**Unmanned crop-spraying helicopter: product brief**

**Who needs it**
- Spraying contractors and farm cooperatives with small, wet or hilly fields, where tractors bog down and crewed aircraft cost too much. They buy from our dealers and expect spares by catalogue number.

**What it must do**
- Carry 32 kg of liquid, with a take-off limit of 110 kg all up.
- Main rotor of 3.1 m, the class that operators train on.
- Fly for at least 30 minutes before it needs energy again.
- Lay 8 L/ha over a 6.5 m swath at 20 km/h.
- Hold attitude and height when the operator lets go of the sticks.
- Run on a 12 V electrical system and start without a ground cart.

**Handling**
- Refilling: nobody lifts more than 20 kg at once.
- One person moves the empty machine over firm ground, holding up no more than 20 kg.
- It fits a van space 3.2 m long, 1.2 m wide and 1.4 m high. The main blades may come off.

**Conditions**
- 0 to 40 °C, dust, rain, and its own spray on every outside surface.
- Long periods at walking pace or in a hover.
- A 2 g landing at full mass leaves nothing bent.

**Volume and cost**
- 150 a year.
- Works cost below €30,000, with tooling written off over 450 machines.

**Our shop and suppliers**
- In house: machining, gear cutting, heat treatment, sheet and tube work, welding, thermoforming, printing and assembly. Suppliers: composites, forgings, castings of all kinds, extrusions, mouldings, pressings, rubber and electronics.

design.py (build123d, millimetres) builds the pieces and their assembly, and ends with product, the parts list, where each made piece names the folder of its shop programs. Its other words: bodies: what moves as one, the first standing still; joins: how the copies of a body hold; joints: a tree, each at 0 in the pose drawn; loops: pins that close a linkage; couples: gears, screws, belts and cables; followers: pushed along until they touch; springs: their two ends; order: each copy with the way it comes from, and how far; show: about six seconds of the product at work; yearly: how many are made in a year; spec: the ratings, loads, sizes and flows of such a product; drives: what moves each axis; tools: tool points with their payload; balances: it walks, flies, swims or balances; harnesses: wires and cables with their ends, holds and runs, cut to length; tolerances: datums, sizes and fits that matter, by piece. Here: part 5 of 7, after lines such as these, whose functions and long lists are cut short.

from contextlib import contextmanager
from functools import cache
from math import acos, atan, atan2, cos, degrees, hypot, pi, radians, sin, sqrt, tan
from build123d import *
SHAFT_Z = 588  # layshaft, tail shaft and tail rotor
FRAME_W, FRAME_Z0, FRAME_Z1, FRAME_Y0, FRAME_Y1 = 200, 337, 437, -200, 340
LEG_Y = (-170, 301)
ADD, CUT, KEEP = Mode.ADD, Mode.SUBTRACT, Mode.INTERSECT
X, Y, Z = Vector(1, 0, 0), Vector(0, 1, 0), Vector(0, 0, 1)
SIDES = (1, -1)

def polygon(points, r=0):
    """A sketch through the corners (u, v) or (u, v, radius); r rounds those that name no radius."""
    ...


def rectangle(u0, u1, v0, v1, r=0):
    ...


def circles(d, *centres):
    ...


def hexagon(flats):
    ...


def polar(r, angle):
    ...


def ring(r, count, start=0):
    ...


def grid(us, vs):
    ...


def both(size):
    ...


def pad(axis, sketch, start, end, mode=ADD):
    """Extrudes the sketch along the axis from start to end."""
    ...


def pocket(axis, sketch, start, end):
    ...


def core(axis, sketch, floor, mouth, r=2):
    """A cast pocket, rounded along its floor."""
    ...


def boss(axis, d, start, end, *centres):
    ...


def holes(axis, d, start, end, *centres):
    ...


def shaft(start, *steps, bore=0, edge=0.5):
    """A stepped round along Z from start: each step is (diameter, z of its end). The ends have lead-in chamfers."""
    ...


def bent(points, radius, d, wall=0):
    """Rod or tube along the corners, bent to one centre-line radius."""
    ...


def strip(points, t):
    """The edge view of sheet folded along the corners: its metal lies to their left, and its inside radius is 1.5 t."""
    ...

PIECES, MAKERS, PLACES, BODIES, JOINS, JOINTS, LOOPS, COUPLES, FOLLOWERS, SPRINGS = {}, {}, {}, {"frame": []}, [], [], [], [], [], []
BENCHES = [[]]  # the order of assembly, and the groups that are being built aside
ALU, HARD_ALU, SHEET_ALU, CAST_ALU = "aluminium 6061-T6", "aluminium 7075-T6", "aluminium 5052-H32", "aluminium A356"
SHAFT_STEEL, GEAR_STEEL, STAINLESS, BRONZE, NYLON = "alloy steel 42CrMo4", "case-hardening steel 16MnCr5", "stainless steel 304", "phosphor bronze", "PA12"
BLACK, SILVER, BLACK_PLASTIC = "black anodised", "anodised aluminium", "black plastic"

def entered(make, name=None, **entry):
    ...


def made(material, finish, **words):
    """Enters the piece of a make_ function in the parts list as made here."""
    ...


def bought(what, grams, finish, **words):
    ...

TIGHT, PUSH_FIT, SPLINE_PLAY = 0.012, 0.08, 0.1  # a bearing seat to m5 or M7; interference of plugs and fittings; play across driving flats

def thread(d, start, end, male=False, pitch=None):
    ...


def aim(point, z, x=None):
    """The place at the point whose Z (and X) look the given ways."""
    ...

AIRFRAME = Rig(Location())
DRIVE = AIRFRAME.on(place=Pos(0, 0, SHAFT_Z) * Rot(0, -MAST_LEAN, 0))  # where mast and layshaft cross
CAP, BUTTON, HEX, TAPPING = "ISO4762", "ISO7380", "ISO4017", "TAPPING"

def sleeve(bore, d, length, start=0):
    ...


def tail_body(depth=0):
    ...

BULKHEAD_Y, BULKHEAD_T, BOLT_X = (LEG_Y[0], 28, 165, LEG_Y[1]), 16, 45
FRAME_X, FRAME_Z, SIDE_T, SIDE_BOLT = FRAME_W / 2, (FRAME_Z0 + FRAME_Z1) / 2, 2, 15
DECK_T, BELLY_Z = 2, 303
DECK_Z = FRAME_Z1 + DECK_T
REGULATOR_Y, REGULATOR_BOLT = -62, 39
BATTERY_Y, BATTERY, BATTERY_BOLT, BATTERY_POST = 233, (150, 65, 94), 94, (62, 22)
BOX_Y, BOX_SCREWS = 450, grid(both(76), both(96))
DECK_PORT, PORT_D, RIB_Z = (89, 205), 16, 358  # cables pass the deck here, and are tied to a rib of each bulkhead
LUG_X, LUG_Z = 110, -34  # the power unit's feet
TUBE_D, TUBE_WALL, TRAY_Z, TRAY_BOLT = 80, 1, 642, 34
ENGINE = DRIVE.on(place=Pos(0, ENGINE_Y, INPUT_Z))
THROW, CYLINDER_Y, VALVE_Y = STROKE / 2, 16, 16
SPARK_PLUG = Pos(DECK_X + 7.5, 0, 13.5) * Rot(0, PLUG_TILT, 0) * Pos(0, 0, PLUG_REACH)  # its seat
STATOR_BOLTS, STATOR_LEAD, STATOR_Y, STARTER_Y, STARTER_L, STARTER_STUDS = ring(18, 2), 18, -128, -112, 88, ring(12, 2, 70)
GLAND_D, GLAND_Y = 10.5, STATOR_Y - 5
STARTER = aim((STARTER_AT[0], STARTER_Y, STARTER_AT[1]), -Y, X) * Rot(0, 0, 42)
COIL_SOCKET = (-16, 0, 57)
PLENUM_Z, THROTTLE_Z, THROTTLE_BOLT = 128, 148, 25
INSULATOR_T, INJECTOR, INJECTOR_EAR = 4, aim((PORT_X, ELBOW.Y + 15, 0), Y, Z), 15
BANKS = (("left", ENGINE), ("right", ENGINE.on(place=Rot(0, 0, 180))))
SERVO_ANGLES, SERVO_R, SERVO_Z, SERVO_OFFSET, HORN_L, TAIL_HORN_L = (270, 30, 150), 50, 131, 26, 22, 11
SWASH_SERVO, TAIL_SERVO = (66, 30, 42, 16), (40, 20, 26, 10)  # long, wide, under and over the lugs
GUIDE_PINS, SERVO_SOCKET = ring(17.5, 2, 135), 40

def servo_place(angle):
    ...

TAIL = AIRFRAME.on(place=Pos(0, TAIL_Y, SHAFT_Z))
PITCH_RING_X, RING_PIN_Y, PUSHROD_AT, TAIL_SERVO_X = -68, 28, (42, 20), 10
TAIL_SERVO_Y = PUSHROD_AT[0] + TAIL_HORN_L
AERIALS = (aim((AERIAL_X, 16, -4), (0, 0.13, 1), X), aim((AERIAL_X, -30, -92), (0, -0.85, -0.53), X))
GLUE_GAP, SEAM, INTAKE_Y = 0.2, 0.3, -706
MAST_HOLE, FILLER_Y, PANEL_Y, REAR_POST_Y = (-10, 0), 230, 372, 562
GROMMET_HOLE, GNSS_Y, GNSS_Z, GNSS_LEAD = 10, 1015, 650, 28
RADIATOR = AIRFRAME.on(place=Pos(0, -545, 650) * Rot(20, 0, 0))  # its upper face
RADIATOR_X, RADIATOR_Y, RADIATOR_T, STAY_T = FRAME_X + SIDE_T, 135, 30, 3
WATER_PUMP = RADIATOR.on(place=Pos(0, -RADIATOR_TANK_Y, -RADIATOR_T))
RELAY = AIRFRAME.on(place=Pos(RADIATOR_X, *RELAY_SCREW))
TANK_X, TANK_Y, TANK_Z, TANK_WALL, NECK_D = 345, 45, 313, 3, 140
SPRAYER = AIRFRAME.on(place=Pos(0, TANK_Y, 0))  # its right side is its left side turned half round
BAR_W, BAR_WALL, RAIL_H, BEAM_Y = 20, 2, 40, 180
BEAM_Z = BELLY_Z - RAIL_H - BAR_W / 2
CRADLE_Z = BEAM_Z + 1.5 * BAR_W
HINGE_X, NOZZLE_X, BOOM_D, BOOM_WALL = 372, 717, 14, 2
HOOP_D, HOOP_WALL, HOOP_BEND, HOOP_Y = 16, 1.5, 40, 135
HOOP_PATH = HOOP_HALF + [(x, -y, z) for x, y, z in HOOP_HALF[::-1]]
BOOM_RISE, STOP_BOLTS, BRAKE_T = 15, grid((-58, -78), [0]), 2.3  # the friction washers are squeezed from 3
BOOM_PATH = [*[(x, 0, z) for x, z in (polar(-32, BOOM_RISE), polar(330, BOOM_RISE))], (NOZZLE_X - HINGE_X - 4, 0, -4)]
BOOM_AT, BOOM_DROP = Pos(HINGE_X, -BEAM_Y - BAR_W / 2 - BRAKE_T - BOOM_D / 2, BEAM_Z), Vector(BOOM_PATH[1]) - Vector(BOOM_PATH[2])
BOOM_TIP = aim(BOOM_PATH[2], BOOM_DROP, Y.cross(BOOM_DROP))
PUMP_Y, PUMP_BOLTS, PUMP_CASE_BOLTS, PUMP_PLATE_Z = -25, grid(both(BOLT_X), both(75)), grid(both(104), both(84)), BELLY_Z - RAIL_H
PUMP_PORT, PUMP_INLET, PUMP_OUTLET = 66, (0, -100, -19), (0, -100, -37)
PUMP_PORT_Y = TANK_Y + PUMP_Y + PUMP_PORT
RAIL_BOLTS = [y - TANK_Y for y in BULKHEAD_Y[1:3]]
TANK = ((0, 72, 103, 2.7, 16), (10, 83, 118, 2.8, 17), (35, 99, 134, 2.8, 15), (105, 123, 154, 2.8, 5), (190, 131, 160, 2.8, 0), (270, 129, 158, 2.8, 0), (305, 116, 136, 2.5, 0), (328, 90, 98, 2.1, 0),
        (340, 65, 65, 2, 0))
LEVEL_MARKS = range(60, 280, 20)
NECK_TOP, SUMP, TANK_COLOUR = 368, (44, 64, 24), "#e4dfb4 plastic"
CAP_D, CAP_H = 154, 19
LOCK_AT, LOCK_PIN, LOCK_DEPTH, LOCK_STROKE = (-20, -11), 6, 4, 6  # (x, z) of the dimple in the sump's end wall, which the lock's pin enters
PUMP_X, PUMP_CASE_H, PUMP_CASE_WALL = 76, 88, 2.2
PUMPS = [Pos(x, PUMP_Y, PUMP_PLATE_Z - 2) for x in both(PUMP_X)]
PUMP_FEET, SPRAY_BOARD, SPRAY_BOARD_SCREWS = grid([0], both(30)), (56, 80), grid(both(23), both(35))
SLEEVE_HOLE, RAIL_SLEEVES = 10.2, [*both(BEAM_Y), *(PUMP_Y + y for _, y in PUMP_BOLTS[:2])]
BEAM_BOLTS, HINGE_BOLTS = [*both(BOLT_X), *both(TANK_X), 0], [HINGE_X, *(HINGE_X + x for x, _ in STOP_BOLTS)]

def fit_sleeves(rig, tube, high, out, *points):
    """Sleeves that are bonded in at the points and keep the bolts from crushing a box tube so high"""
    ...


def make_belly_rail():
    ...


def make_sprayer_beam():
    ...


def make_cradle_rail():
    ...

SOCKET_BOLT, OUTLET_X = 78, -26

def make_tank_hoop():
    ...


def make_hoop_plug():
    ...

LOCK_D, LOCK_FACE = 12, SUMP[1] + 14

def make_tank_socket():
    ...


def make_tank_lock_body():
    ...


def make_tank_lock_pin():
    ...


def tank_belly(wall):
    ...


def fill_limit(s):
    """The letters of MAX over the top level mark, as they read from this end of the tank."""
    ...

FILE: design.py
def tank_shape(wall=0):
    x, y, deep = SUMP
    with BuildPart() as part:
        if wall:
            add(tank_belly(wall))
            pad("z", circles(400), wall, TANK[-1][0] + 1, KEEP)
            pad("z", rectangle(wall / 2 - x, x - wall / 2, wall / 2 - y, y - wall / 2, 18), 0.7 * wall, 5)
        else:
            for k, z in enumerate(LEVEL_MARKS):
                pad("y", rectangle(-25, 25 + 20 * (k % 2), z, z + 3), -170, 170)
            for s in SIDES:
                for letter in fill_limit(s):
                    pad("y", letter, *sorted((s * 120, s * 170)))
            add(tank_belly(-0.7), mode=KEEP)
            add(tank_belly(0))
        boss("z", NECK_D - 2 * wall, TANK[-1][0] - 25, NECK_TOP + 12 - wall)
        pad("z", rectangle(wall - x, x - wall, wall - y, y - wall, 20 - wall), wall - deep, 5)
        levels = part.edges().group_by(Axis.Z)
        fillet(levels[0] + levels[-1], 6 - wall)
        add(Solid.make_cone(LOCK_PIN / 2 + 0.3 + wall, LOCK_PIN / 2 + 0.7 + wall, LOCK_DEPTH + wall + 1, Plane((LOCK_AT[0], y - LOCK_DEPTH - wall, LOCK_AT[1]), z_dir=Y)), mode=CUT)
    return part.part


@made("HDPE", TANK_COLOUR)
def make_spray_tank():
    with BuildPart() as part:
        add(tank_shape())
        add(tank_shape(TANK_WALL), mode=CUT)
        holes("z", 200, NECK_TOP, NECK_TOP + 20)
        holes("z", 16, -SUMP[2] - 6, -10, (OUTLET_X, 0))
    return part.part


SEAL_T, SEAL_FITTED, VALVE_RING_Z = 2, 1.6, -13.5


@bought("self-closing tank outlet valve M16 x 1.5 with 23 mm plug and strainer", 25, "white plastic", material="acetal (POM)", threads=[thread(16, (0, 0, 0), (0, 0, 16), True, 1.5)])
def make_tank_valve():
    with BuildPart() as part:
        shaft(-18, (22.6, VALVE_RING_Z - 1.7), (19, VALVE_RING_Z + 1.7), (22.6, -SEAL_FITTED), (16, 16), bore=10)
    return part.part


@bought("ORING 19x2.5", 0.6, "black rubber", material="rubber FKM")
def make_valve_o_ring():  # squeezed by a fifth
    with BuildPart() as part:
        Torus(10.75, 1.25)
    return part.part


def fit_through_floor(rig, fitting, d, across, reach):
    """A fitting in a tank's floor, between two rubber washers that its nut, put in through the neck, squeezes by a fifth"""
    def make_nut():
        with BuildPart() as part:
            pad("z", hexagon(across), 0, 10)
            holes("z", d, 0, 10)
        return part.part
    seal = entered(lambda: sleeve(d, across, SEAL_T), f"Tank seal {d}", bought=f"sealing washer {d} x {across} x 2", material="rubber FKM", finish="black rubber", grams=1)
    nut = entered(make_nut, f"Tank nut M{d}", bought=f"self-locking bulkhead nut M{d} x 1.5", material="acetal (POM)", finish="white plastic", grams=round(d / 4),
                  threads=[thread(d, (0, 0, 0), (0, 0, 10), False, 1.5)])
    rig.put(seal, Pos(0, 0, -SEAL_FITTED), Z * -10)
    rig.put(fitting, way=Z * -80)
    rig.put(seal, Pos(0, 0, TANK_WALL), Z * reach)
    rig.put(nut, Pos(0, 0, TANK_WALL + SEAL_FITTED) * Rot(0, 0, 30), Z * reach)


TANK_CAP = "vented screw cap 146 with its weld-on threaded collar"


@bought(TANK_CAP, 18, TANK_COLOUR, material="HDPE")
def make_tank_collar():
    return sleeve(NECK_D, NECK_D + 6, CAP_H - 5, 5 - CAP_H)


@bought(TANK_CAP, 85, "#96583c plastic", material="PP")
def make_tank_cap():
    with BuildPart() as part:
        shaft(4 - CAP_H, (CAP_D, 4), edge=2)
        holes("z", NECK_D + 6, 4 - CAP_H, 0)
        holes("z", 1.5, 0, 4)  # vent
    return part.part


@made(ALU, BLACK)
def make_spray_boom():
    with BuildPart() as part:
        bent(BOOM_PATH, 2 * BOOM_D, BOOM_D, BOOM_WALL)
        holes("y", 6.2, -10, 10)
    return part.part


@made(NYLON, BLACK_PLASTIC)
def make_boom_stop():
    with BuildPart() as part:
        pad("y", rectangle(-120, -BOOM_D / 2, BOOM_D / 2, 60).rotate(Axis.Z, BOOM_RISE) & polygon([(-88, -10), (0, -10), (0, 26), (-30, 26, 10), (-88, 10, 5)]), -16, 0)
        holes("y", 24, -16, 0)
        holes("y", 6.4, -16, 0, *STOP_BOLTS)
    return part.part


@bought("rubber friction washer 6 x 20 x 3", 1, "black rubber", material="rubber EPDM")
def make_friction_washer():
    return sleeve(6.2, 20, 3)


@bought("large washer ISO 7093 for M6, 6.4 x 18 x 1.6", 3, "zinc steel", material="steel")
def make_hinge_washer():
    return sleeve(6.4, 18, 1.6)


NOZZLE = "flat-fan nozzle 0.8 L/min with anti-drip valve, screw cap and push-in socket for 14 mm tube"


@bought(NOZZLE, 30, BLACK_PLASTIC, material="acetal (POM)", threads=[thread(14, (0, 0, -22), (0, 0, -30), True, 1)])
def make_nozzle_body():
    with BuildPart() as part:
        shaft(-30, (14, -22), (21, 18), edge=1)
        boss("x", 24, -30, -8, (0, -8))
        boss("x", 8, -46, -30, (0, -8))
        holes("z", BOOM_D - PUSH_FIT, 0, 18)
        holes("z", 5, -30, -6)
        holes("x", 5, -46, 0, (0, -8))
    return part.part


@bought(NOZZLE, 8, "#1f9a78 plastic", material="acetal (POM)", threads=[thread(14, (0, 0, -22), (0, 0, -30), False, 1)])
def make_nozzle_cap():
    with BuildPart() as part:
        shaft(-44, (11, -38), (24, -22), edge=1)
        pad("z", rectangle(-17, 17, -2, 2), -37, -23)
        holes("z", 14, -30, -22)
        holes("z", 2, -44, -30)
    return part.part


CENTRE_DROP, TEE_Z = 104, 222
CENTRE_NOZZLE = Pos(0, BEAM_Y, BEAM_Z - BAR_W / 2 - CENTRE_DROP) * Rot(0, 0, 180)


@bought("hose tee 8 mm with push-on eye for 14 mm tube", 12, BLACK_PLASTIC, material="acetal (POM)")
def make_hose_tee():
    with BuildPart() as part:
        boss("z", 20, -7, 7)
        pad("z", rectangle(-7, 7, -24, -8), -7, 7)
        boss("x", 8, -24, 24, (-17, 0))
        boss("y", 8, -41, -17)
        holes("z", BOOM_D - PUSH_FIT, -7, 7)
        holes("x", 5, -24, 24, (-17, 0))
        holes("y", 5, -41, -17)
    return part.part


MANIFOLD, MANIFOLD_X, MANIFOLD_PORTS = Pos(0, -BEAM_Y, BEAM_Z - BAR_W / 2), 24, grid((-2, -20), [-18])


@bought("hose manifold with four 8 mm spigots and a brass M6 mounting insert", 25, BLACK_PLASTIC, material="acetal (POM)", threads=[thread(6, (0, 0, 0), (0, 0, -12))])
def make_suction_manifold():  # both tanks feed both pumps, so that they drain evenly
    with BuildPart() as part:
        pad("x", rectangle(-28, 8, -25, 0, 3), -8, 8)
        boss("x", 8, -MANIFOLD_X, MANIFOLD_X, *MANIFOLD_PORTS)
        holes("x", 5.5, -MANIFOLD_X, MANIFOLD_X, *MANIFOLD_PORTS)
        holes("y", 5, MANIFOLD_PORTS[1][0], MANIFOLD_PORTS[0][0], (0, MANIFOLD_PORTS[0][1]))
        holes("z", 6, -12, 0)
    return part.part


@made(ALU, BLACK)
def make_centre_nozzle_stem():
    with BuildPart() as part:
        shaft(-CENTRE_DROP, (BOOM_D, 0))
        holes("z", 6, -14, 0)
    return part.part


@made(SHEET_ALU, BLACK)
def make_pump_plate():
    with BuildPart() as part:
        pad("z", rectangle(-114, 114, -94, 94, 16), -2, 0)
        holes("z", 6.6, -2, 0, *PUMP_BOLTS)
        holes("z", 4.5, -2, 0, *PUMP_CASE_BOLTS, *[(at.position.X, y) for at in PUMPS for _, y in PUMP_FEET])
        holes("z", 3.4, -2, 0, *SPRAY_BOARD_SCREWS)
        holes("z", PORT_D, -2, 0, (0, PUMP_PORT))
    return part.part


def tub(wall=0):
    x, y, cut = 114 - wall, 94 - wall, 30 - 0.6 * wall
    corners = [(s * u, t * v) for s, t in ((1, 1), (-1, 1), (-1, -1), (1, -1)) for u, v in [(x, y - cut), (x - cut, y)][::s * t]]
    with BuildPart() as part:
        extrude(polygon(corners, 18 - wall), wall - PUMP_CASE_H, taper=1.5)
        fillet(part.edges().group_by(Axis.Z)[0], 10 - wall)
    return part.part


def hose_notches():
    with BuildPart() as part:
        for x in both(PUMP_X):
            pad("y", polygon([(x - 9, 1), (x - 7, -45, 6), (x + 7, -45, 6), (x + 9, 1)]), -120, -78)
    return part.part


@made("PP", BLACK_PLASTIC)
def make_pump_case():
    with BuildPart() as part:
        add(tub())
        pad("z", rectangle(-115, 115, -95, 95, 16), -PUMP_CASE_WALL, 0)
        add([tub(PUMP_CASE_WALL), hose_notches()], mode=CUT)
        holes("z", 4.5, -PUMP_CASE_WALL, 0, *PUMP_CASE_BOLTS)
        holes("z", 6, -PUMP_CASE_H, -80, *grid(both(PUMP_X), [60]))  # drains
    return part.part


DRIVER_X, DRIVER_Y, DRIVER_PORT, CASE_FLOOR = 37, (-46, 79.5), (25, -68), PUMP_CASE_WALL - PUMP_CASE_H


def driver_outline(grow=0):
    return rectangle(-DRIVER_X - grow, DRIVER_X + grow, DRIVER_Y[0] - grow, DRIVER_Y[1] + grow, 6 + grow)


@made(NYLON, BLACK_PLASTIC)
def make_driver_box():  # walls the sprayer board off from the pumps and their hoses
    with BuildPart() as part:
        pad("z", driver_outline(), CASE_FLOOR + 2, 0)
        pad("z", driver_outline(2), -3, 0)
        pocket("z", driver_outline(-2), CASE_FLOOR, 0)
        holes("x", PORT_D, -DRIVER_X, DRIVER_X, DRIVER_PORT)
    return part.part


FOAM = "foam"  # closed-cell EPDM


@made(FOAM, "black rubber")
def make_driver_box_seal():  # drawn free; squeezed by a third
    with BuildPart() as part:
        pad("z", driver_outline(2) - driver_outline(-4), CASE_FLOOR, CASE_FLOOR + 3)
    return part.part


PUMP_SOCKET = (0, -16, -57)


@bought("sealed gear pump 12 V 30 W, 2 L/min at 3 bar, inlet over outlet", 520, "dark grey plastic", threads=[thread(4, (0, y, 0), (0, y, -9)) for _, y in PUMP_FEET])
def make_spray_pump():
    with BuildPart() as part:
        boss("y", 42, -40, 52, (0, -28))
        pad("y", rectangle(-22, 22, -50, -6, 6), -70, -40)
        pad("z", rectangle(-9, 9, -38, 38), -12, 0)
        pad("y", rectangle(-8, 8, PUMP_SOCKET[2] - 8, -47, 2), PUMP_SOCKET[1] - 16, PUMP_SOCKET[1])
        boss("y", 8, PUMP_INLET[1], -70, PUMP_INLET[::2], PUMP_OUTLET[::2])
        holes("z", 4, -9, 0, *PUMP_FEET)
    return part.part


def fit_sprayer():
    rig, under = SPRAYER, BEAM_Z - BAR_W / 2
    pumps = rig.on(place=Pos(0, PUMP_Y, PUMP_PLATE_Z))
    sides = (("left", rig), ("right", rig.on(place=Rot(0, 0, 180))))
    for (side, _), x in zip(sides, both(BOLT_X)):
        with rig.aside(side + " belly rail", Z * -20):
            rail = rig.put(make_belly_rail, Pos(x, 0, BELLY_Z - RAIL_H / 2))
            fit_sleeves(rig, rail, RAIL_H, Z, *[(x, y, BELLY_Z) for y in RAIL_SLEEVES])
    rig.screws(CAP, 6, 12, -Z, *[(x, y, BELLY_Z - BAR_WALL) for x, y in grid(both(BOLT_X), RAIL_BOLTS)], sunk=RAIL_H)
    with rig.aside("pump unit", Z * -60):
        pumps.put(make_pump_plate)
        pumps.put(cable_grommet(2, SEALED["sprayer"]), Pos(0, PUMP_PORT, -2), Z * 15)
        for place in PUMPS:
            rig.put(make_spray_pump, place, Z * -20)
            rig.on(place=place).screws(BUTTON, 4, 10, Z, *[(x, y, 2) for x, y in PUMP_FEET])
        fit_board(pumps.on(place=aim((0, 0, -2), -Z, X)), make_sprayer_board, SPRAY_BOARD_SCREWS, 2)
        with pumps.aside("driver box", Z * -40):
            box = pumps.put(make_driver_box, Pos(0, 0, -2), glue="Pump plate-1")
            pumps.put(make_driver_box_seal, Pos(0, 0, -2), Z * -10, glue=box)
            for s in SIDES:
                pumps.put(cable_grommet(2, SEALED["pump"]), aim((s * (DRIVER_X - 2), DRIVER_PORT[0], DRIVER_PORT[1] - 2), X * s), X * s * 10)
    pumps.screws(CAP, 6, 50, -Z, *[(x, y, -2) for x, y in PUMP_BOLTS], grip=RAIL_H + 2)
    for side, half in sides:
        with half.aside(side + " beam", [Z * -6, Y * 12, X * 800]):
            beam = half.put(make_sprayer_beam, Pos(0, -BEAM_Y, BEAM_Z))
            fit_sleeves(half, beam, BAR_W, -Z, *[(x, -BEAM_Y, under) for x in BEAM_BOLTS])
            fit_sleeves(half, beam, BAR_W, Y, *[(x, BAR_W / 2 - BEAM_Y, BEAM_Z) for x in HINGE_BOLTS])
            if side == "left":
                rig.put(make_suction_manifold, MANIFOLD, Z * -20)
                rig.screws(HEX, 6, 30, Z, (0, -BEAM_Y, under + BAR_W))
            else:
                stem = rig.put(make_centre_nozzle_stem, Pos(0, BEAM_Y, under), Z * -20)
                rig.screws(HEX, 6, 30, Z, (0, BEAM_Y, under + BAR_W))
                rig.put(make_hose_tee, Pos(0, BEAM_Y, TEE_Z), Z * -90, press=stem)
                fit_nozzle(rig.on(place=CENTRE_NOZZLE), stem)
        half.screws(CAP, 6, 70, -Z, *[(x, -BEAM_Y, under) for x in both(BOLT_X)], grip=BAR_W + RAIL_H)


def fit_nozzle(rig, tube):
    rig.unit(make_nozzle_body, make_nozzle_cap, rig.body, Location(), Z * -30, press=tube)


def fit_tanks():
    rig = SPRAYER
    rig.put(make_pump_case, Pos(0, PUMP_Y, PUMP_PLATE_Z - 2), Z * -90)
    rig.screws(BUTTON, 4, 12, -Z, *[(x, PUMP_Y + y, PUMP_PLATE_Z - 2 - PUMP_CASE_WALL) for x, y in PUMP_CASE_BOLTS], grip=2 + PUMP_CASE_WALL)
    for side, half in (("left", rig), ("right", rig.on(place=Rot(0, 0, 180)))):
        cradle = half.put(make_cradle_rail, Pos(TANK_X, 0, CRADLE_Z - BAR_W / 2), Z * 30)
        fit_sleeves(half, cradle, BAR_W, Z, *[(TANK_X, y, CRADLE_Z) for y in both(BEAM_Y)])
        fit_sleeves(half, cradle, BAR_W, -Z, *[(TANK_X, y, CRADLE_Z - BAR_W) for y in both(HOOP_Y) + both(SOCKET_BOLT)])
        half.screws(CAP, 6, 50, Z, *[(TANK_X, y, CRADLE_Z) for y in both(BEAM_Y)], grip=2 * BAR_W)
        lock = half.on(place=aim((TANK_X + LOCK_AT[0], LOCK_FACE, TANK_Z + LOCK_AT[1]), Y))
        with half.aside(side + " socket", Z * 40):
            socket = half.put(make_tank_socket, Pos(TANK_X, 0, CRADLE_Z))
            plunger = lock.unit(make_tank_lock_body, make_tank_lock_pin, side + " tank lock", Location(), Z * 25, press=socket)
        lock.joint(side + " tank lock", "slide", side + " tank lock", (0, 0, 0), Z, range=[0, LOCK_STROKE], holds_by=plunger)
        half.screws(BUTTON, 6, 35, Z, *[(TANK_X, y, CRADLE_Z + 6) for y in both(SOCKET_BOLT)], grip=BAR_W + 6)
        hoop = half.put(make_tank_hoop, way=Z * 30)
        for tip, corner in (HOOP_PATH[:2], HOOP_PATH[:-3:-1]):
            out = (Vector(tip) - Vector(corner)).normalized()
            half.put(make_hoop_plug, aim(tip, out), out * 20, press=hoop)
        half.screws(BUTTON, 6, 45, Z, *[(TANK_X, y, CRADLE_Z + HOOP_D) for y in both(HOOP_Y)], grip=BAR_W + HOOP_D)
        pivot, boom = half.on(place=aim((HINGE_X, -BEAM_Y - BAR_W / 2, BEAM_Z), -Y)), half.on(side + " boom", BOOM_AT)
        stop = half.on(place=Pos(HINGE_X, -BEAM_Y - BAR_W / 2, BEAM_Z))
        stop.put(make_boom_stop, way=Y * -20)
        stop.screws(CAP, 6, 45, -Y, *[(x, -16, z) for x, z in STOP_BOLTS], grip=BAR_W + 16)
        brake = pivot.put(make_friction_washer, way=Z * 15)
        tube = boom.put(make_spray_boom, way=Y * -30)
        stack = BOOM_D + 2 * BRAKE_T
        pivot.put(make_friction_washer, aim((0, 0, stack), -Z), Z * 15)
        pivot.put(make_hinge_washer, Pos(0, 0, stack), Z * 15)
        pivot.screws(CAP, 6, 50, Z, (0, 0, stack + 1.6), grip=BAR_W + stack + 1.6)
        fit_nozzle(boom.on(place=BOOM_TIP), tube)
        pivot.joint(boom.body, "hinge", boom.body, (0, 0, 10), Z, range=[0, 90], holds_by=[brake, tube])
        tank = half.on(side + " tank", Pos(TANK_X, 0, TANK_Z))
        with tank.aside(tank.body, Z * 40):
            shell = tank.put(make_spray_tank)
            outlet = tank.on(place=Pos(OUTLET_X, 0, -SUMP[2]))
            fit_through_floor(outlet, make_tank_valve, 16, 22, 420)
            outlet.put(make_valve_o_ring, Pos(0, 0, VALVE_RING_Z), Z * -10)
            tank.unit(make_tank_collar, make_tank_cap, tank.body, Pos(0, 0, NECK_TOP), Z * 40, weld=shell)  # the cap screws onto the welded collar
        BENCHES[-1][-1]["aside"] = {plunger[1]: half.way(Y * LOCK_STROKE)}
        # The socket guides the tank only so far; from there it is lifted clear by hand
        half.joint(tank.body, "slide", tank.body, (TANK_X, 0, TANK_Z), Z, range=[0, SUMP[2] - 2], lifts_off=True, after={side + " tank lock": LOCK_STROKE})


# ---------------------------------------------------------------- fuel tank, battery and control box

FUEL_X, FUEL_Y, FUEL_H, FUEL_R, FILLER_D, FILLER_TOP = 108, (128, 400), 112, 24, 60, 826
TRAY_T, STRAP_Y, STRAP_BOLT = 2, 335, FUEL_X + 14
FUEL_Z, FUEL_STUB_Z = TRAY_Z + TRAY_T + 4, TRAY_Z - 6


@made(SHEET_ALU, BLACK)
def make_fuel_tray():
    with BuildPart() as part:
        pad("z", polygon([(-80, 140), (80, 140), (132, 320), (132, 352), (80, 388), (-80, 388), (-132, 352), (-132, 320)], 8), 0, TRAY_T)
        holes("z", 5.5, 0, TRAY_T, *grid(both(TRAY_BOLT), BULKHEAD_Y[2:]), *grid(both(STRAP_BOLT), [STRAP_Y]))
        pocket("z", rectangle(-45, 45, 190, 278, 20), 0, TRAY_T)
    return part.part


@made("rubber NBR", "black rubber")
def make_fuel_tank_pad():
    with BuildPart() as part:
        pad("z", rectangle(-12, 12, 155, 375, 4), 0, 4)
    return part.part


def fuel_tank_shape(wall=0):
    with BuildPart() as part:
        pad("z", rectangle(wall - FUEL_X, FUEL_X - wall, FUEL_Y[0] + wall, FUEL_Y[1] - wall), FUEL_Z + wall, FUEL_Z + FUEL_H - wall)
        fillet(part.edges(), FUEL_R - wall)
        boss("z", FILLER_D - 2 * wall, FUEL_Z + 50, FILLER_TOP + 12 - wall, (0, FILLER_Y))
        fillet(part.edges().sort_by_distance((0, FILLER_Y, FUEL_Z + FUEL_H - wall)).filter_by(GeomType.CIRCLE)[0], 3 + wall)
        fillet(part.edges().group_by(Axis.Z)[-1], 6 - wall)
    return part.part


@made("HDPE", "white plastic")
def make_fuel_tank():
    with BuildPart() as part:
        add(fuel_tank_shape())
        add(fuel_tank_shape(TANK_WALL), mode=CUT)
        holes("z", 80, FILLER_TOP, FILLER_TOP + 20, (0, FILLER_Y))
        holes("z", 24, FUEL_Z, FUEL_Z + 10, (0, FILLER_Y))
    return part.part


@bought("weld-on threaded collar 66 for a plastic tank", 9, "white plastic", material="HDPE", threads=[thread(FILLER_D + 6, (0, 0, 0), (0, 0, -16), True, 4)])
def make_filler_collar():
    return sleeve(FILLER_D, FILLER_D + 6, 16, -16)


@bought("vented fuel cap for a 66 mm thread", 40, BLACK_PLASTIC, material="PA6", threads=[thread(FILLER_D + 6, (0, 0, -20), (0, 0, 0), False, 4)])
def make_fuel_cap():
    with BuildPart() as part:
        shaft(-20, (84, 4), edge=2)
        holes("z", FILLER_D + 6, -20, 0)
        holes("z", 8, -14, 4, *ring(44, 10))
        holes("z", 1.5, 0, 4)  # vent
    return part.part


@bought("in-tank fuel pump 12 V 25 W, 3 bar, with regulator and strainer", 210, "white plastic", threads=[thread(24, (0, 0, 0), (0, 0, 16), True, 1.5)])
def make_fuel_pump():
    with BuildPart() as part:
        shaft(-17, (44, -SEAL_FITTED), (24, 16), (21, 70))
        boss("x", 6, -34, 34, (0, FUEL_STUB_Z - FUEL_Z))
    return part.part


def strap_fold(half, high):
    return [(-half - 24, 0), (-half, 0), (-half, high), (half, high), (half, 0), (half + 24, 0)]


FUEL_STRAP = [(-FUEL_X - 24, 0), (-FUEL_X, 0), (-FUEL_X, FUEL_H - 9), (13 - FUEL_X, FUEL_H + 4), (FUEL_X - 13, FUEL_H + 4), (FUEL_X, FUEL_H - 9), (FUEL_X, 0), (FUEL_X + 24, 0)]
BATTERY_STRAP, STRAP_T = strap_fold(BATTERY[0] / 2 + 4, BATTERY[2] - 2), 1


def strap(fold, bolt):
    with BuildPart() as part:
        pad("y", strip(fold, STRAP_T), -12, 12)
        holes("z", 5.5, 0, 3, *grid(both(bolt), [0]))
    return part.part


@made(SHEET_ALU, SILVER)
def make_fuel_tank_strap():
    return strap(FUEL_STRAP, STRAP_BOLT)


@made(SHEET_ALU, SILVER)
def make_battery_strap():
    return strap(BATTERY_STRAP, BATTERY_BOLT)


@made(NYLON, BLACK_PLASTIC)
def make_battery_frame():
    x, y = BATTERY[0] / 2 + 0.2, BATTERY[1] / 2 + 0.2
    with BuildPart() as part:
        pad("z", rectangle(-x - 3, x + 3, -y - 3, y + 3, 6), 0, 14)
        pad("z", rectangle(-BATTERY_BOLT - 9, BATTERY_BOLT + 9, -12, 12, 4), 0, 2)
        pocket("z", rectangle(-x, x, -y, y, 3), 0, 14)
        holes("z", 5.5, 0, 2, *grid(both(BATTERY_BOLT), [0]))
    return part.part


@bought("sealed lead starter battery 12 V 6 Ah with two pairs of M5 terminals", 2300, BLACK_PLASTIC, threads=[thread(5, (*BATTERY_POST, BATTERY[2] + 3), (*BATTERY_POST, BATTERY[2] + 11), True)])
def make_battery():
    with BuildPart() as part:
        pad("z", rectangle(-BATTERY[0] / 2, BATTERY[0] / 2, -BATTERY[1] / 2, BATTERY[1] / 2, 3), 0, BATTERY[2])
        for d, high in ((12, 3), (5, 11)):
            boss("z", d, BATTERY[2], BATTERY[2] + high, *grid(both(BATTERY_POST[0]), both(BATTERY_POST[1])))
    return part.part


FUSE_H = 11


@bought("screw-on battery terminal fuse 25 A 32 V, M5", 15, "red plastic", threads=[thread(5, (0, 0, 0), (0, 0, 9))])
def make_battery_fuse():
    with BuildPart() as part:
        pad("z", hexagon(13), 0, FUSE_H)
        boss("z", 5, FUSE_H, FUSE_H + 8)
        holes("z", 5, 0, 9)
    return part.part


@bought("regulator and rectifier 14 V 20 A", 330, "dark grey paint")
def make_regulator():
    with BuildPart() as part:
        pad("x", rectangle(-46, 46, -14, 14, 4), 0, 8)
        pad("x", rectangle(-31, 31, -40, 40, 4), 0, 25)
        for k in range(9):
            pocket("x", rectangle(-35, 35, -34.5 + 8 * k, -29.5 + 8 * k), 14, 25)
        holes("x", 6.6, 0, 8, *grid(both(REGULATOR_BOLT), [0]))
        pad("x", rectangle(-11, 11, -7, 7, 2), -8, 0)
    return part.part


BOX_X, BOX_L, BOX_Z, BOX_WALL = 84, 104, (342, 412), 3
FLIGHT_BOARD, ENGINE_BOARD = (130, 84), (130, 84)
BOARD_SCREWS, BOARD_Y, BOARD_T = grid(both(60), both(37)), (46, -46), 1.6
BOX_PORTS, PORT_Y, PORT_Z, LAMP_BOLTS = range(55, -56, -22), BOX_Y - BOX_L, RIB_Z + 6, grid(both(38), [384])


LID_SCREWS, LID_T, LID_GAP = [*BOX_SCREWS, *grid(both(76), [0])], 3, 2
SEALED = dict(power=10, engine=10, panel=6, sprayer=6, tail=5.5, servos=6.5, pump=3.5)  # the bores that close round each bundle


def cable_grommet(wall, bore=12):
    def make_grommet():
        with BuildPart() as part:
            shaft(-1.5, (PORT_D + 2, 0), (PORT_D, wall), (PORT_D + 4, wall + 2), bore=bore)
        return part.part
    kind = "Cable grommet" if bore == 12 else "Sealing grommet"
    return entered(make_grommet, f"{kind} {wall}x{bore}", material="rubber EPDM", finish="black rubber", grams=2,
                   bought=f"{kind.lower()} with {bore} mm bore for a 16 mm hole in a {wall} mm wall" + ", set with silicone sealant" * (bore < 12))


def box_outline(inset=0):
    return rectangle(inset - BOX_X, BOX_X - inset, inset - BOX_L, BOX_L - inset, 8)


def control_box_casting(stock=0):
    with BuildPart() as part:
        pad("z", box_outline(), BOX_Z[0] - stock, BOX_Z[1])
        x, y = BOX_X - BOX_WALL, BOX_L - BOX_WALL
        corner = [(x - 11, 6.5, 5), (x, 6.5, 3), (x, y - 11, 3), (x - 11, y - 11, 6), (x - 11, y, 3)]
        core("z", polygon([(s * u, t * v, r) for s, t in ((1, 1), (-1, 1), (-1, -1), (1, -1)) for u, v, r in corner[::s * t]]), BOX_Z[1] - BOX_WALL, BOX_Z[0] - stock)
    return part.part


@made(CAST_ALU, "black paint")
def make_control_box():
    with BuildPart() as part:
        add(control_box_casting())
        pocket("z", box_outline() - circles(9, *LID_SCREWS), BOX_Z[0], BOX_Z[0] + LID_GAP)  # the lid lands on the screws' bosses
        holes("z", 5, BOX_Z[0], BOX_Z[0] + 13, *LID_SCREWS)
        holes("z", 5, BOX_Z[1] - 13, BOX_Z[1], *BOX_SCREWS)
        holes("z", 3.4, BOX_Z[1] - BOX_WALL, BOX_Z[1], *[(x, at + y) for at in BOARD_Y for x, y in BOARD_SCREWS])
        holes("y", PORT_D, -BOX_L, BOX_WALL - BOX_L, *grid(BOX_PORTS, [PORT_Z]))
        holes("y", 4.5, BOX_L - BOX_WALL, BOX_L, *LAMP_BOLTS)
        holes("y", 12, BOX_L - BOX_WALL, BOX_L, (0, PORT_Z))
    return part.part


@made(SHEET_ALU, BLACK)
def make_control_box_lid():
    with BuildPart() as part:
        pad("z", box_outline(), -LID_T, 0)
        holes("z", 5.5, -LID_T, 0, *LID_SCREWS)
    return part.part


@made(FOAM, "black rubber")
def make_lid_gasket():  # drawn free; squeezed by a third
    with BuildPart() as part:
        pad("z", box_outline() - box_outline(17), 0, 3)
        holes("z", 9.4, 0, 3, *LID_SCREWS)
    return part.part


MOUNT_L = FRAME_Z1 - BOX_Z[1]


@bought("captive silicone gel isolator 20 x 25, 1 N/mm, with M5 stud and socket", 16, "black rubber", material="silicone rubber",
        threads=[thread(5, (0, 0, 0), (0, 0, -10), True), thread(5, (0, 0, MOUNT_L), (0, 0, MOUNT_L - 9))])
def make_box_isolator():  # the box swings at 9 Hz on four of them, below the rotor's 14 and 28 Hz and the engine's 98
    with BuildPart() as part:
        shaft(-10, (5, 0), (20, 3), (16, MOUNT_L - 3), (20, MOUNT_L))
        holes("z", 5, MOUNT_L - 9, MOUNT_L)
    return part.part


@bought("sealed LED warning lamp 12 V 5 W with clear lens and base gasket", 90, "white plastic")
def make_warning_lamp():
    with BuildPart() as part:
        pad("y", rectangle(-46, 46, 350, 408, 6), 0, 4)
        pad("x", polygon([(4, 350), (14, 350), (32, 402, 6), (4, 408)]), -30, 30)
        holes("y", 4.5, 0, 4, *LAMP_BOLTS)
    return part.part


def bare_board(size, screws):
    with BuildPart() as part:
        pad("z", rectangle(-size[0] / 2, size[0] / 2, -size[1] / 2, size[1] / 2), 0, BOARD_T)
        holes("z", 3.2, 0, BOARD_T, *screws)
    return part.part


@made("FR4", "green")
def make_flight_board():
    return bare_board(FLIGHT_BOARD, BOARD_SCREWS)


@made("FR4", "green")
def make_engine_board():
    return bare_board(ENGINE_BOARD, BOARD_SCREWS)


@made("FR4", "green")
def make_sprayer_board():
    return bare_board(SPRAY_BOARD, SPRAY_BOARD_SCREWS)

@bought("hexagon spacer M3 x 12, tapped through", 2, "zinc steel", material="steel", threads=[thread(3, (0, 0, 0), (0, 0, 12))])
def make_board_spacer():
    with BuildPart() as part:
        pad("z", hexagon(5.5), 0, 12)
        holes("z", 3, 0, 12)
    return part.part


def fit_board(rig, board, screws, wall):
    """A board on spacers over the rig's XY plane, which is the inner face of a wall."""
    rig.step([rig.copy(make_board_spacer, Pos(x, y, 0)) for x, y in screws], Z * 20)
    rig.screws(CAP, 3, 8, -Z, *[(x, y, -wall) for x, y in screws])
    rig.put(board, Pos(0, 0, 12), Z * 70)
    rig.screws(CAP, 3, 6, Z, *[(x, y, 12 + BOARD_T) for x, y in screws])


PANEL = Pos(0, PANEL_Y, 778.5) * Rot(-7.5, 0, 0)


@bought("control panel with main switch, start button, engine stop button and lamps", 90, BLACK_PLASTIC)
def make_control_panel():
    with BuildPart() as part:
        pad("z", rectangle(-20, 20, -42, 48, 8), 0, 5)
        boss("z", 21, -8, 0)
        boss("z", 26, 5, 24, (0, -8))
        boss("z", 14, 5, 11, (0, 28), (0, -32))
    return part.part


@made(NYLON, BLACK_PLASTIC)
def make_antenna_saddle():
    with BuildPart() as part:
        pad("y", polygon([(-55, 608), (55, 608), (40, GNSS_Z - 6), (-40, GNSS_Z - 6)], 3), GNSS_Y - 45, GNSS_Y + 45)
        pocket("x", rectangle(GNSS_Y - 22, GNSS_Y + 22, 590, 628, 6), -60, 60)
        pad("z", rectangle(-48, 48, GNSS_Y - 62, GNSS_Y + 62, 30), GNSS_Z - 6, GNSS_Z)
        add(tail_body(-GLUE_GAP), mode=CUT)
        pocket("z", rectangle(-30, 18, GNSS_Y - 38, GNSS_Y + 38, 14), 620, GNSS_Z)
        holes("z", 11, 620, GNSS_Z, (GNSS_LEAD, GNSS_Y))
    return part.part


@bought("satellite receiver and antenna with compass, 12 V", 160, "dark grey plastic")
def make_satellite_antenna():
    with BuildPart() as part:
        pad("z", rectangle(-44, 44, -56, 56, 40), 0, 30)
        fillet(part.edges().group_by(Axis.Z)[-1], 20)
    return part.part


def fit_equipment():
    rig, box = AIRFRAME, AIRFRAME.on(place=Pos(0, BOX_Y, 0))
    rig.put(make_fuel_tray, Pos(0, 0, TRAY_Z), Z * 30)
    rig.screws(BUTTON, 5, 10, Z, *[(x, y, TRAY_Z + TRAY_T) for x, y in grid(both(TRAY_BOLT), BULKHEAD_Y[2:])])
    for x in both(62):
        rig.put(make_fuel_tank_pad, Pos(x, 0, TRAY_Z + TRAY_T), Z * 20, glue="Fuel tray-1")
    with rig.aside("fuel tank", Z * 60):
        tank = rig.put(make_fuel_tank)
        rig.put(make_filler_collar, Pos(0, FILLER_Y, FILLER_TOP), Z * 30, weld=tank)
        fit_through_floor(rig.on(place=Pos(0, FILLER_Y, FUEL_Z)), make_fuel_pump, 24, 32, 190)
    rig.put(make_fuel_tank_strap, Pos(0, STRAP_Y, TRAY_Z + TRAY_T), Z * 130)
    rig.screws(CAP, 5, 12, Z, *[(x, STRAP_Y, TRAY_Z + TRAY_T + STRAP_T) for x in both(STRAP_BOLT)], grip=TRAY_T + STRAP_T)
    rig.put(make_regulator, Pos(RADIATOR_X, REGULATOR_Y, FRAME_Z), X * 40)
    rig.screws(CAP, 6, 20, X, *[(RADIATOR_X + 8, REGULATOR_Y + y, FRAME_Z) for y in both(REGULATOR_BOLT)], grip=8 + SIDE_T)
    with box.aside("control box", Z * -110):
        box.put(make_control_box)
        box.step([box.copy(cable_grommet(BOX_WALL, bore), aim((x, BOX_WALL - BOX_L, PORT_Z), -Y)) for x, bore in zip(BOX_PORTS, SEALED.values())], Y * -15)
        for board, y in zip((make_flight_board, make_engine_board), BOARD_Y):
            fit_board(box.on(place=aim((0, y, BOX_Z[1] - BOX_WALL), -Z, X)), board, BOARD_SCREWS, BOX_WALL)
        box.put(make_warning_lamp, Pos(0, BOX_L, 0), Y * 20)
        box.screws(BUTTON, 4, 14, Y, *[(x, BOX_L + 4, z) for x, z in LAMP_BOLTS], grip=BOX_WALL + 4)
        box.step([box.copy(make_box_isolator, Pos(x, y, BOX_Z[1])) for x, y in BOX_SCREWS], Z * 15)
    box.screws(BUTTON, 5, 10, Z, *[(x, y, DECK_Z) for x, y in BOX_SCREWS])


def fit_lid():
    rig = AIRFRAME.on(place=Pos(0, BOX_Y, BOX_Z[0]))
    with rig.aside("control box lid", Z * -30):
        lid = rig.put(make_control_box_lid)
        rig.put(make_lid_gasket, way=Z * 10, glue=lid)
    rig.screws(BUTTON, 5, 12, -Z, *[(x, y, -LID_T) for x, y in LID_SCREWS])


def fit_battery():
    rig = AIRFRAME.on(place=Pos(0, BATTERY_Y, DECK_Z))
    rig.step([AIRFRAME.copy(cable_grommet(DECK_T), Pos(x, DECK_PORT[1], FRAME_Z1)) for x in both(DECK_PORT[0])], Z * 15)
    rig.put(make_battery_frame, way=Z * 20)
    rig.put(make_battery, way=Z * 40)
    rig.put(make_battery_fuse, Pos(*BATTERY_POST, BATTERY[2] + 3), Z * 12)
    rig.put(make_battery_strap, Pos(0, 0, 2), Z * 110)
    rig.screws(CAP, 5, 12, Z, *[(x, 0, 2 + STRAP_T) for x in both(BATTERY_BOLT)], grip=DECK_T + 2 + STRAP_T)


# ---------------------------------------------------------------- harnesses and hoses

# The nets at each unit, in the order of the pins of the board's plug
POWER_PINS = ("BAT", "BAT", "CHARGE", "CHARGE", "GND", "GND", "GND", "GND")
ENGINE_LOOM = dict(injector1=("IGN", "INJ1"), injector2=("IGN", "INJ2"), coil1=("IGN", "GND", "SPARK1"), coil2=("IGN", "GND", "SPARK2"), pump=("IGN", "COOL", "TEMP", "GND"),
                   pickup=("IGN", "GND", "PICKUP"), relay=("IGN", "CRANK"))
PANEL_LOOM = dict(panel=("PANEL", "KEY", "RUN", "START", "READY", "GND"), pump=("IGN", "FUEL"))
SERVO_LOOM = {**{f"servo{k}": (f"S{k}_12V", "GND", f"SERVO{k}") for k in (1, 2, 3)}, "throttle": ("S4_12V", "GND", "THROTTLE")}
TAIL_LOOM = dict(servo=("S5_12V", "GND", "RUDDER"), satellite=("GNSS_12V", "GND", "GNSS_TX", "GNSS_RX"), aerial1=("R1_12V", "GND", "RADIO1"), aerial2=("R2_12V", "GND", "RADIO2"))
LAMP_LOOM, PUMP_LOOM = dict(lamp=("LAMP_12V", "LAMP")), dict(pump1=("+12V", "PUMP1"), pump2=("+12V", "PUMP2"))
LANE = dict(zip(("power", "engine", "panel", "sprayer", "tail", "servos"), BOX_PORTS), starter=-72, generator=55, nose=-40)
RIBS = dict(power=(3, 2), engine=(4, 3, 2), sprayer=(4, 3), servos=(4, 3), starter=(3, 2, 1), generator=(1,), nose=(1,))  # the bulkheads at which each lane is tied
TIE_MOUNTS, MOUNT_H, TUBE_TIE_Y, TIE_PITCH = {}, 4, 390, 140
CABLE_D = {(3, 0.14): 2.2, (4, 0.14): 2.4, (6, 0.25): 3.2, (2, 0.34): 2.6, (3, 0.34): 2.8, (2, 0.5): 3, (3, 0.5): 3.2, (4, 0.5): 3.6, (2, 0.75): 3.5, (3, 1.5): 4.4}  # M27500, by cores and mm2
SPRAY_HOSE, FUEL_HOSE, COOLANT_HOSE, OIL_HOSE = ("brown spray hose", 11), ("black fuel hose", 9), ("black coolant hose", 14), ("black oil hose", 9)


def pins(loom):
    return sum(loom.values(), ())


def bus_pins(rail):
    return (rail, "GND", "CANH", "CANL")


def cable(start, finish, nets, mm2, amps, first=1):
    """A thin-walled jacketed cable whose cores lie on the pins in turn, at its start from pin first on."""
    colours = ("red", "blue", "white", "yellow", "green")
    cores = [[net, str(first + k), str(1 + k), "black" if net == "GND" else colours[k], load] for k, (net, load) in enumerate(zip(nets, amps))]
    return {"kind": f"{len(nets)}x{mm2} ETFE cable", "d": CABLE_D[len(nets), mm2], "from": start, "to": finish, "cores": cores}


def loom_cables(loom, size, amps, **others):
    """One cable from the board's plug to each unit; others give a unit its own (mm2, amps). Two cores carry the current, the rest signals."""
    cables, pin = [], 1
    for unit, nets in loom.items():
        mm2, current = others.get(unit, (size, amps))
        cables.append(cable("board", unit, nets, mm2, [current] * 2 + [0.05] * 4, pin))
        pin += len(nets)
    return cables


def bus_wires(rail):
    sizes = (("AWG16 red", 5), ("AWG16 black", 5), ("AWG22 yellow", 0.05), ("AWG22 green", 0.05))
    return [[net, f"board.{k}", f"far.{k}", *size] for k, (net, size) in enumerate(zip(bus_pins(rail + ">+12V"), sizes), 1)]


def plug(board, number, **words):
    return {"board": f"{board} board-1", "ref": f"J{number}", "fitted_in_place": True, **words}


def end(on, by, at, out, rig=AIRFRAME, row=None, **words):
    return {"on": on, "by": by, "at": rig.point(*at), "out": rig.way(out), **({"row": rig.way(row)} if row else {}), **words}


def tie(on, at, along=-Y, rig=AIRFRAME):
    return {"tie": on, **fork(at, along, rig)}


def fork(at, along=-Y, rig=AIRFRAME):
    return {"at": rig.point(*at), "along": rig.way(along)}


@bought("self-adhesive cable tie mount 13 x 13", 0.5, BLACK_PLASTIC, material="PA66")
def make_tie_mount():
    with BuildPart() as part:
        pad("z", rectangle(-6.5, 6.5, -6.5, 6.5, 1.5), 0, 1)
        pad("y", rectangle(-4.5, 4.5, 1, MOUNT_H) - rectangle(-3, 3, 1, 2.8), -2, 2)
    return part.part


def fit_tie_mounts(rig, host, out, along, **places):
    names = [rig.copy(make_tie_mount, aim(at, out, along), glue=host) for at in places.values()]
    rig.step(names, out * 8)
    TIE_MOUNTS.update({key: (name, rig.on(place=aim(at, out, along))) for name, (key, at) in zip(names, places.items())})


def fit_frame_mounts():
    for k, y in enumerate(BULKHEAD_Y, 1):
        fit_tie_mounts(AIRFRAME, f"Bulkhead-{k}", Z, -Y, **{f"{lane}{k}": (LANE[lane], y, RIB_Z) for lane, bulkheads in RIBS.items() if k in bulkheads})
    for s, side in zip(SIDES, ("left", "right")):
        fit_tie_mounts(DRIVE, "Saddle-2", X * s, -Y, **{side: (s * (LUG_X + 9), BULKHEAD_Y[1], LUG_Z - 12)})


def fit_drive_mounts():
    fit_tie_mounts(AIRFRAME, "Tail tube-1", -Z, Y, **{f"tube{k}": (0, TUBE_TIE_Y + TIE_PITCH * k, SHAFT_Z - TUBE_D / 2) for k in range(10)})
    fit_tie_mounts(DRIVE.on(place=servo_place(SERVO_ANGLES[2])), "Swash servo-3", Y, -Z, case=(SERVO_SOCKET, SWASH_SERVO[1] / 2, -28))


def mounted(d, *keys):
    """Ties that hold a bundle of this diameter on the mounts."""
    return {key: tie(TIE_MOUNTS[key][0], (0, 0, MOUNT_H + d / 2), X, TIE_MOUNTS[key][1]) for key in keys}


def ribs(lane, d):
    return mounted(d, *[f"{lane}{k}" for k in RIBS[lane]])


def sealed(wall, lane, at, along):
    """The grommet that grips a bundle where it passes a wall."""
    piece = cable_grommet(wall, SEALED[lane]).piece
    k = min(range(len(PLACES[piece])), key=lambda k: (PLACES[piece][k].position - Vector(at)).length)
    return {"by": f"{piece}-{k + 1}", **fork(at, along)}


def box_port(lane):
    return sealed(BOX_WALL, lane, (LANE[lane], PORT_Y + 1, PORT_Z), -Y)


def harness(name, after, ends, holds, *runs, **contents):
    """Single wires lie in braid all the way; jacketed cables only where a run asks for it."""
    cover = {"cover": "braid"} if "wires" in contents else {}
    return {"name": name, "after": after, "ends": ends, "holds": holds, "runs": [run if "via" in run else {"via": run, **cover} for run in runs], **contents}


def hose(name, after, kind, start, finish, *run, **holds):
    ends = {key: end(on, "fitting", *place) for key, (on, *place) in (("a", start), ("b", finish))}
    return harness(name, after, ends, holds, ["a", *run, "b"], cables=[{"kind": kind[0], "d": kind[1], "from": "a", "to": "b"}])


def engine_harnesses():
    (_, left), (_, right) = BANKS
    battery, stay, starter = AIRFRAME.on(place=Pos(0, BATTERY_Y, DECK_Z + BATTERY[2] + 3)), RADIATOR_X - 5, ENGINE.on(place=STARTER)
    posts = lambda s: {pole: end("Battery-1", "ring M5", (s * BATTERY_POST[0], y, 0), X * s, battery, Z) for pole, y in zip(("plus", "minus"), both(BATTERY_POST[1]))}
    regulator = lambda y: end("Regulator-1", "Mini-Fit 2x2", (RADIATOR_X - 8, REGULATOR_Y + y, FRAME_Z), -X, row=Y, keyed="by colour", fitted_in_place=True)
    inline = lambda way, other: {"by": "Superseal 3", "at": [-22, -500, 540], "out": list(way), "mates": other, "fitted_in_place": True}
    return [
        harness("Power", WIRED, dict(board=plug("Engine", 1), plus=end("Battery fuse-1", "ring M5", (*BATTERY_POST, FUSE_H), X, battery, Z), minus=posts(1)["minus"], regulator=regulator(5.5)),
                dict(port=box_port("power"), **ribs("power", 8), rise=fork((LANE["power"], 265, PORT_Z)), poles=fork((96, 215, 490), Z)),
                ["board", 48, "port", 85, "rise", 105, "power3", 140, "power2", 105, "regulator"],
                ["rise", 170, (*DECK_PORT, FRAME_Z1 - 12), (*DECK_PORT, DECK_Z + 8), "poles", 88, "plus"], ["poles", 60, "minus"],
                wires=[[net, f"board.{k}", far, "AWG16 " + ("black" if net == "GND" else "red"), 7.5] for k, (net, far) in
                       enumerate(zip(POWER_PINS, ("plus.1", "plus.1", "regulator.1", "regulator.2", "minus.1", "minus.1", "regulator.3", "regulator.4")), 1)]),
        harness("Generator", WIRED, dict(regulator=regulator(-5.5), stator=end("Generator stator-1", "lead", (0, GLAND_Y, -STATOR_LEAD), -Y, ENGINE)),
                dict(**ribs("generator", 5), stay=tie("Radiator stay-1", (stay, -390, 412))), ["regulator", 125, "generator1", 240, (85, -260, 405), "stay", 220, (94, -440, 470), (50, -450, 512), "stator"],
                cables=[cable("stator", "regulator", ("PHASE1", "PHASE2", "PHASE3"), 1.5, [8.5] * 3)]),
        harness("Starter", WIRED, dict(**posts(-1), **{pole: end("Starter motor-1", "ring M5", (*at, STARTER_L), polar(1, 160), starter, Z) for pole, at in zip(("feed", "earth"), STARTER_STUDS)},
                                       solenoid=end("Starter motor-1", "spade 6.3", (14, -5, STARTER_L), Z, starter),
                                       **{pole: end("Starter relay-1", "spade 6.3", (-14, y, -38), -Z, RELAY) for pole, y in zip(("live", "switched"), both(7))}),
                dict(**ribs("starter", 11), poles=fork((-98, 218, 480), -Z), stay=tie("Radiator stay-2", (-stay, -370, 398)), studs=fork((0, -488, 450), X), relay=fork((75, -550, 490), Z)),
                ["plus", 85, "poles", 155, (-DECK_PORT[0], DECK_PORT[1], FRAME_Z1), (-82, 205, 385), "starter3", 140, "starter2", 200, "starter1", 215, (-90, -260, 398), "stay", 195, (-65, -470, 430),
                 "studs", 55, "feed"], ["minus", 75, "poles"], ["studs", 57, "earth"],
                ["studs", 125, (30, -535, 455), "relay", 46, "live"], ["relay", 50, "switched"], ["relay", 60, "solenoid"],
                wires=[["BAT", "feed.1", "live.1", "2.5 mm2 red", 8], ["SOLENOID", "switched.1", "solenoid.1", "2.5 mm2 blue", 8],  # 25 A to pull in, 8 A to hold
                       ["BAT", "plus.1", "feed.1", "6 mm2 red", 25], ["GND", "minus.1", "earth.1", "6 mm2 black", 25]]),  # as hot as 60 A for 5 s in every 30
        harness("Engine", WIRED, dict(board=plug("Engine", 2), pump=end("Coolant pump-1", "lead", (0, 0, -66), -Z, WATER_PUMP), pickup=inline(-X, "Pickup.plug"),
                                      relay=end("Starter relay-1", "Superseal 2", (-28, 0, -24), -X, RELAY, Y, keyed="by reach"),
                                      **{f"injector{k}": end(f"Injector-{k}", "Superseal 2", (-15, 0, 17), -X, bank.on(place=INJECTOR), Y, keyed="by reach") for k, bank in ((1, left), (2, right))},
                                      **{f"coil{k}": end(f"Spark plug-{k}", "Superseal 3", COIL_SOCKET, -X, bank.on(place=Pos(0, CYLINDER_Y, 0) * SPARK_PLUG), Y, keyed="by reach")
                                         for k, bank in ((1, left), (2, right))}),
                dict(port=box_port("engine"), **ribs("engine", 10), **ribs("nose", 9), rise=fork((LANE["engine"], -10, PORT_Z)), left=fork((72, -115, 475), (0.3, -0.3, 0.9)),
                     runner1=tie("Inlet runner-1", (90, 59, 113), -Y, left), stay=tie("Radiator stay-2", (-stay, -330, 420)), right=fork((-92, -410, 455), (0, -0.6, 0.8)),
                     front=fork((-50, -460, 490), (0.7, -0.7, 0.1)), runner2=tie("Inlet runner-2", (90, 59, 113), -Y, right)),
                ["board", 48, "port", 48, "engine4", 140, "engine3", 140, "engine2", 40, "rise", 185, "nose1", 195, (-65, -240, 412), "stay", 95, "right", 85, "front",
                 195, (-10, -590, 492), "pump"], ["rise", 175, (45, -85, 420), "left", 230, (84, -140, 580), "runner1", 78, "coil1"], ["left", 125, (140, -145, 480), "injector1"],
                ["right", 90, (-135, -420, 465), "injector2"], ["right", 280, (-135, -435, 520), (-135, -415, 600), "runner2", 78, "coil2"], ["right", 160, (-85, -480, 525), "pickup"],
                ["front", 185, (-10, -540, 540), "relay"], cables=loom_cables(ENGINE_LOOM, 0.5, 0.6, pump=(0.5, 1.7))),
        harness("Pickup", WIRED, dict(plug=inline(X, "Engine.pickup"), sensor=end("Generator stator-1", "lead", (0, GLAND_Y, STATOR_LEAD), -Y, ENGINE)), {}, ["plug", 105, "sensor"],
                cables=[cable("plug", "sensor", ENGINE_LOOM["pickup"], 0.5, [0.05] * 3)]),
        harness("Panel", WIRED, dict(board=plug("Engine", 3), panel=end("Control panel-1", "lead", (0, 9, -8), (0, 0.8, -0.6), AIRFRAME.on(place=PANEL)),
                                     pump=end("Fuel pump-1", "lead", (15.6, FILLER_Y + 15.6, FUEL_STUB_Z), (0.7, 0.7, 0))),
                dict(port=box_port("panel"), mount=tie("Tail mount-2", (28, LEG_Y[1] + 12, 490), Z), top=fork((52, 335, 585), Z)),
                ["board", 48, "port", 145, (15, 322, 400), (22, 324, DECK_Z), "mount", 110, "top", 260, (45, 405, 630), (8, 420, 720), "panel"], ["top", 130, (54, 300, 624), "pump"],
                cables=loom_cables(PANEL_LOOM, 0.25, 0.1, pump=(0.5, 2.1))),
    ]


def flight_harnesses():
    servos = {f"servo{k}": end(f"Swash servo-{k}", "Micro-Fit 2x2", (SERVO_SOCKET, 0, -SWASH_SERVO[2] - 3), -Z, DRIVE.on(place=servo_place(a)), X, keyed="by reach") for k, a in enumerate(SERVO_ANGLES, 1)}
    tube, walls = [key for key in TIE_MOUNTS if key.startswith("tube")], (TANK_Y + PUMP_Y + DRIVER_PORT[0], PUMP_PLATE_Z - 2 + DRIVER_PORT[1])
    return [
        harness("Servos", WIRED, dict(board=plug("Flight", 2), **servos, throttle=end("Throttle body-1", "Micro-Fit 2x2", (50, 13, THROTTLE_Z + 18), Y, ENGINE, X, keyed="by reach")),
                dict(port=box_port("servos"), **ribs("servos", 7), rear=fork((-62, 108, 640), Z), **mounted(7, "case"), side=fork((-105, -50, 674), -Y), front=fork((-10, -115, 680), X)),
                ["board", 150, (LANE["servos"], 430, 358), "port", 48, "servos4", 140, "servos3"], {"via": ["servos3", 315, (-55, 112, DECK_Z), "rear"], "cover": "braid"},
                ["rear", 150, (-62, 60, 676), "case", 45, "side", 140, (-75, -105, 678), "front", 180, (42, -170, 692), "throttle"], ["rear", 95, (-30, 114, 678), "servo2"], ["side", 86, (-110, -72, 670), (-100, -84, 668), "servo3"],
                ["front", 175, (80, -100, 682), (100, -65, 683), "servo1"], cables=loom_cables(SERVO_LOOM, 0.34, 1.5)),
        harness("Tail", WIRED, dict(board=plug("Flight", 3), servo=end("Tail servo-1", "lead", (TAIL_SERVO_X + 10, TAIL_SERVO_Y, -18), X, TAIL),
                                    satellite=end("Satellite antenna-1", "JST GH 4", (GNSS_LEAD, GNSS_Y, GNSS_Z), -Z, row=Y),
                                    aerial1=end("Aerial-1", "lead", (0, 4, 32), Y, TAIL.on(place=AERIALS[0])), aerial2=end("Aerial-2", "lead", (0, 4, 34), Y, TAIL.on(place=AERIALS[1]))),
                dict(port=box_port("tail"), mount=tie("Tail mount-2", (-28, LEG_Y[1] + 12, 480), Z), **mounted(6, *tube), last=fork((8, 1765, 544), (0.3, 0.95, 0))),
                ["board", 150, (LANE["tail"], 430, 358), "port", 135, (-31, 322, 400), (-28, 324, DECK_Z), "mount", 120, tube[0],
                 *[item for key in tube[1:] for item in (TIE_PITCH + 2, key)], 118, "last", 150, (26, 1810, 550), (28, 1868, 552), "servo"], ["tube4", 165, (34, 995, 556), (45, 1010, 590), "satellite"],
                ["last", 220, (24, 1808, 543), (34, 1850, 534), (62, 1872, 545), (68, 1872, 600), "aerial1"], ["last", 155, (20, 1802, 541), (40, 1806, 531), (64, 1772, 520), "aerial2"],
                cables=loom_cables(TAIL_LOOM, 0.14, 0.1, servo=(0.34, 0.8))),
        harness("Box link", WIRED, dict(board=plug("Engine", 5, keyed="by reach"), far=plug("Flight", 1)), {}, ["board", 55, "far"], wires=bus_wires("FLIGHT_12V")),
        harness("Lamp", WIRED, dict(board=plug("Flight", 4), lamp=end("Warning lamp-1", "lead", (0, BOX_Y + BOX_L, PORT_Z), -Y)), {}, ["board", 50, "lamp"], cables=loom_cables(LAMP_LOOM, 0.34, 0.4)),
        harness("Sprayer", PLUMBED, dict(board=plug("Engine", 4, keyed="by reach"), far=plug("Sprayer", 1)),
                dict(port=box_port("sprayer"), **ribs("sprayer", 7), plate=sealed(2, "sprayer", (0, PUMP_PORT_Y, PUMP_PLATE_Z - 1), -Z)),
                ["board", 48, "port", 48, "sprayer4", 140, "sprayer3", 150, "plate", 75, "far"], wires=bus_wires("SPRAY_12V")),
        harness("Spray pumps", PLUMBED, dict(board=plug("Sprayer", 2), **{f"pump{k}": end(f"Spray pump-{k}", "Superseal 2", PUMP_SOCKET, Y, SPRAYER.on(place=at), X, keyed="by reach", fitted_in_place=True)
                                                                         for k, at in enumerate(PUMPS, 1)}),
                dict(middle=fork((0, 10, 205), Y), **{f"wall{k}": sealed(2, "pump", (s * (DRIVER_X - 1), *walls), X * s) for k, s in enumerate(SIDES, 1)}),
                ["board", 38, "middle", 56, "wall1", 52, "pump1"], ["middle", 56, "wall2", 52, "pump2"], cables=loom_cables(PUMP_LOOM, 0.75, 2.5)),
    ]
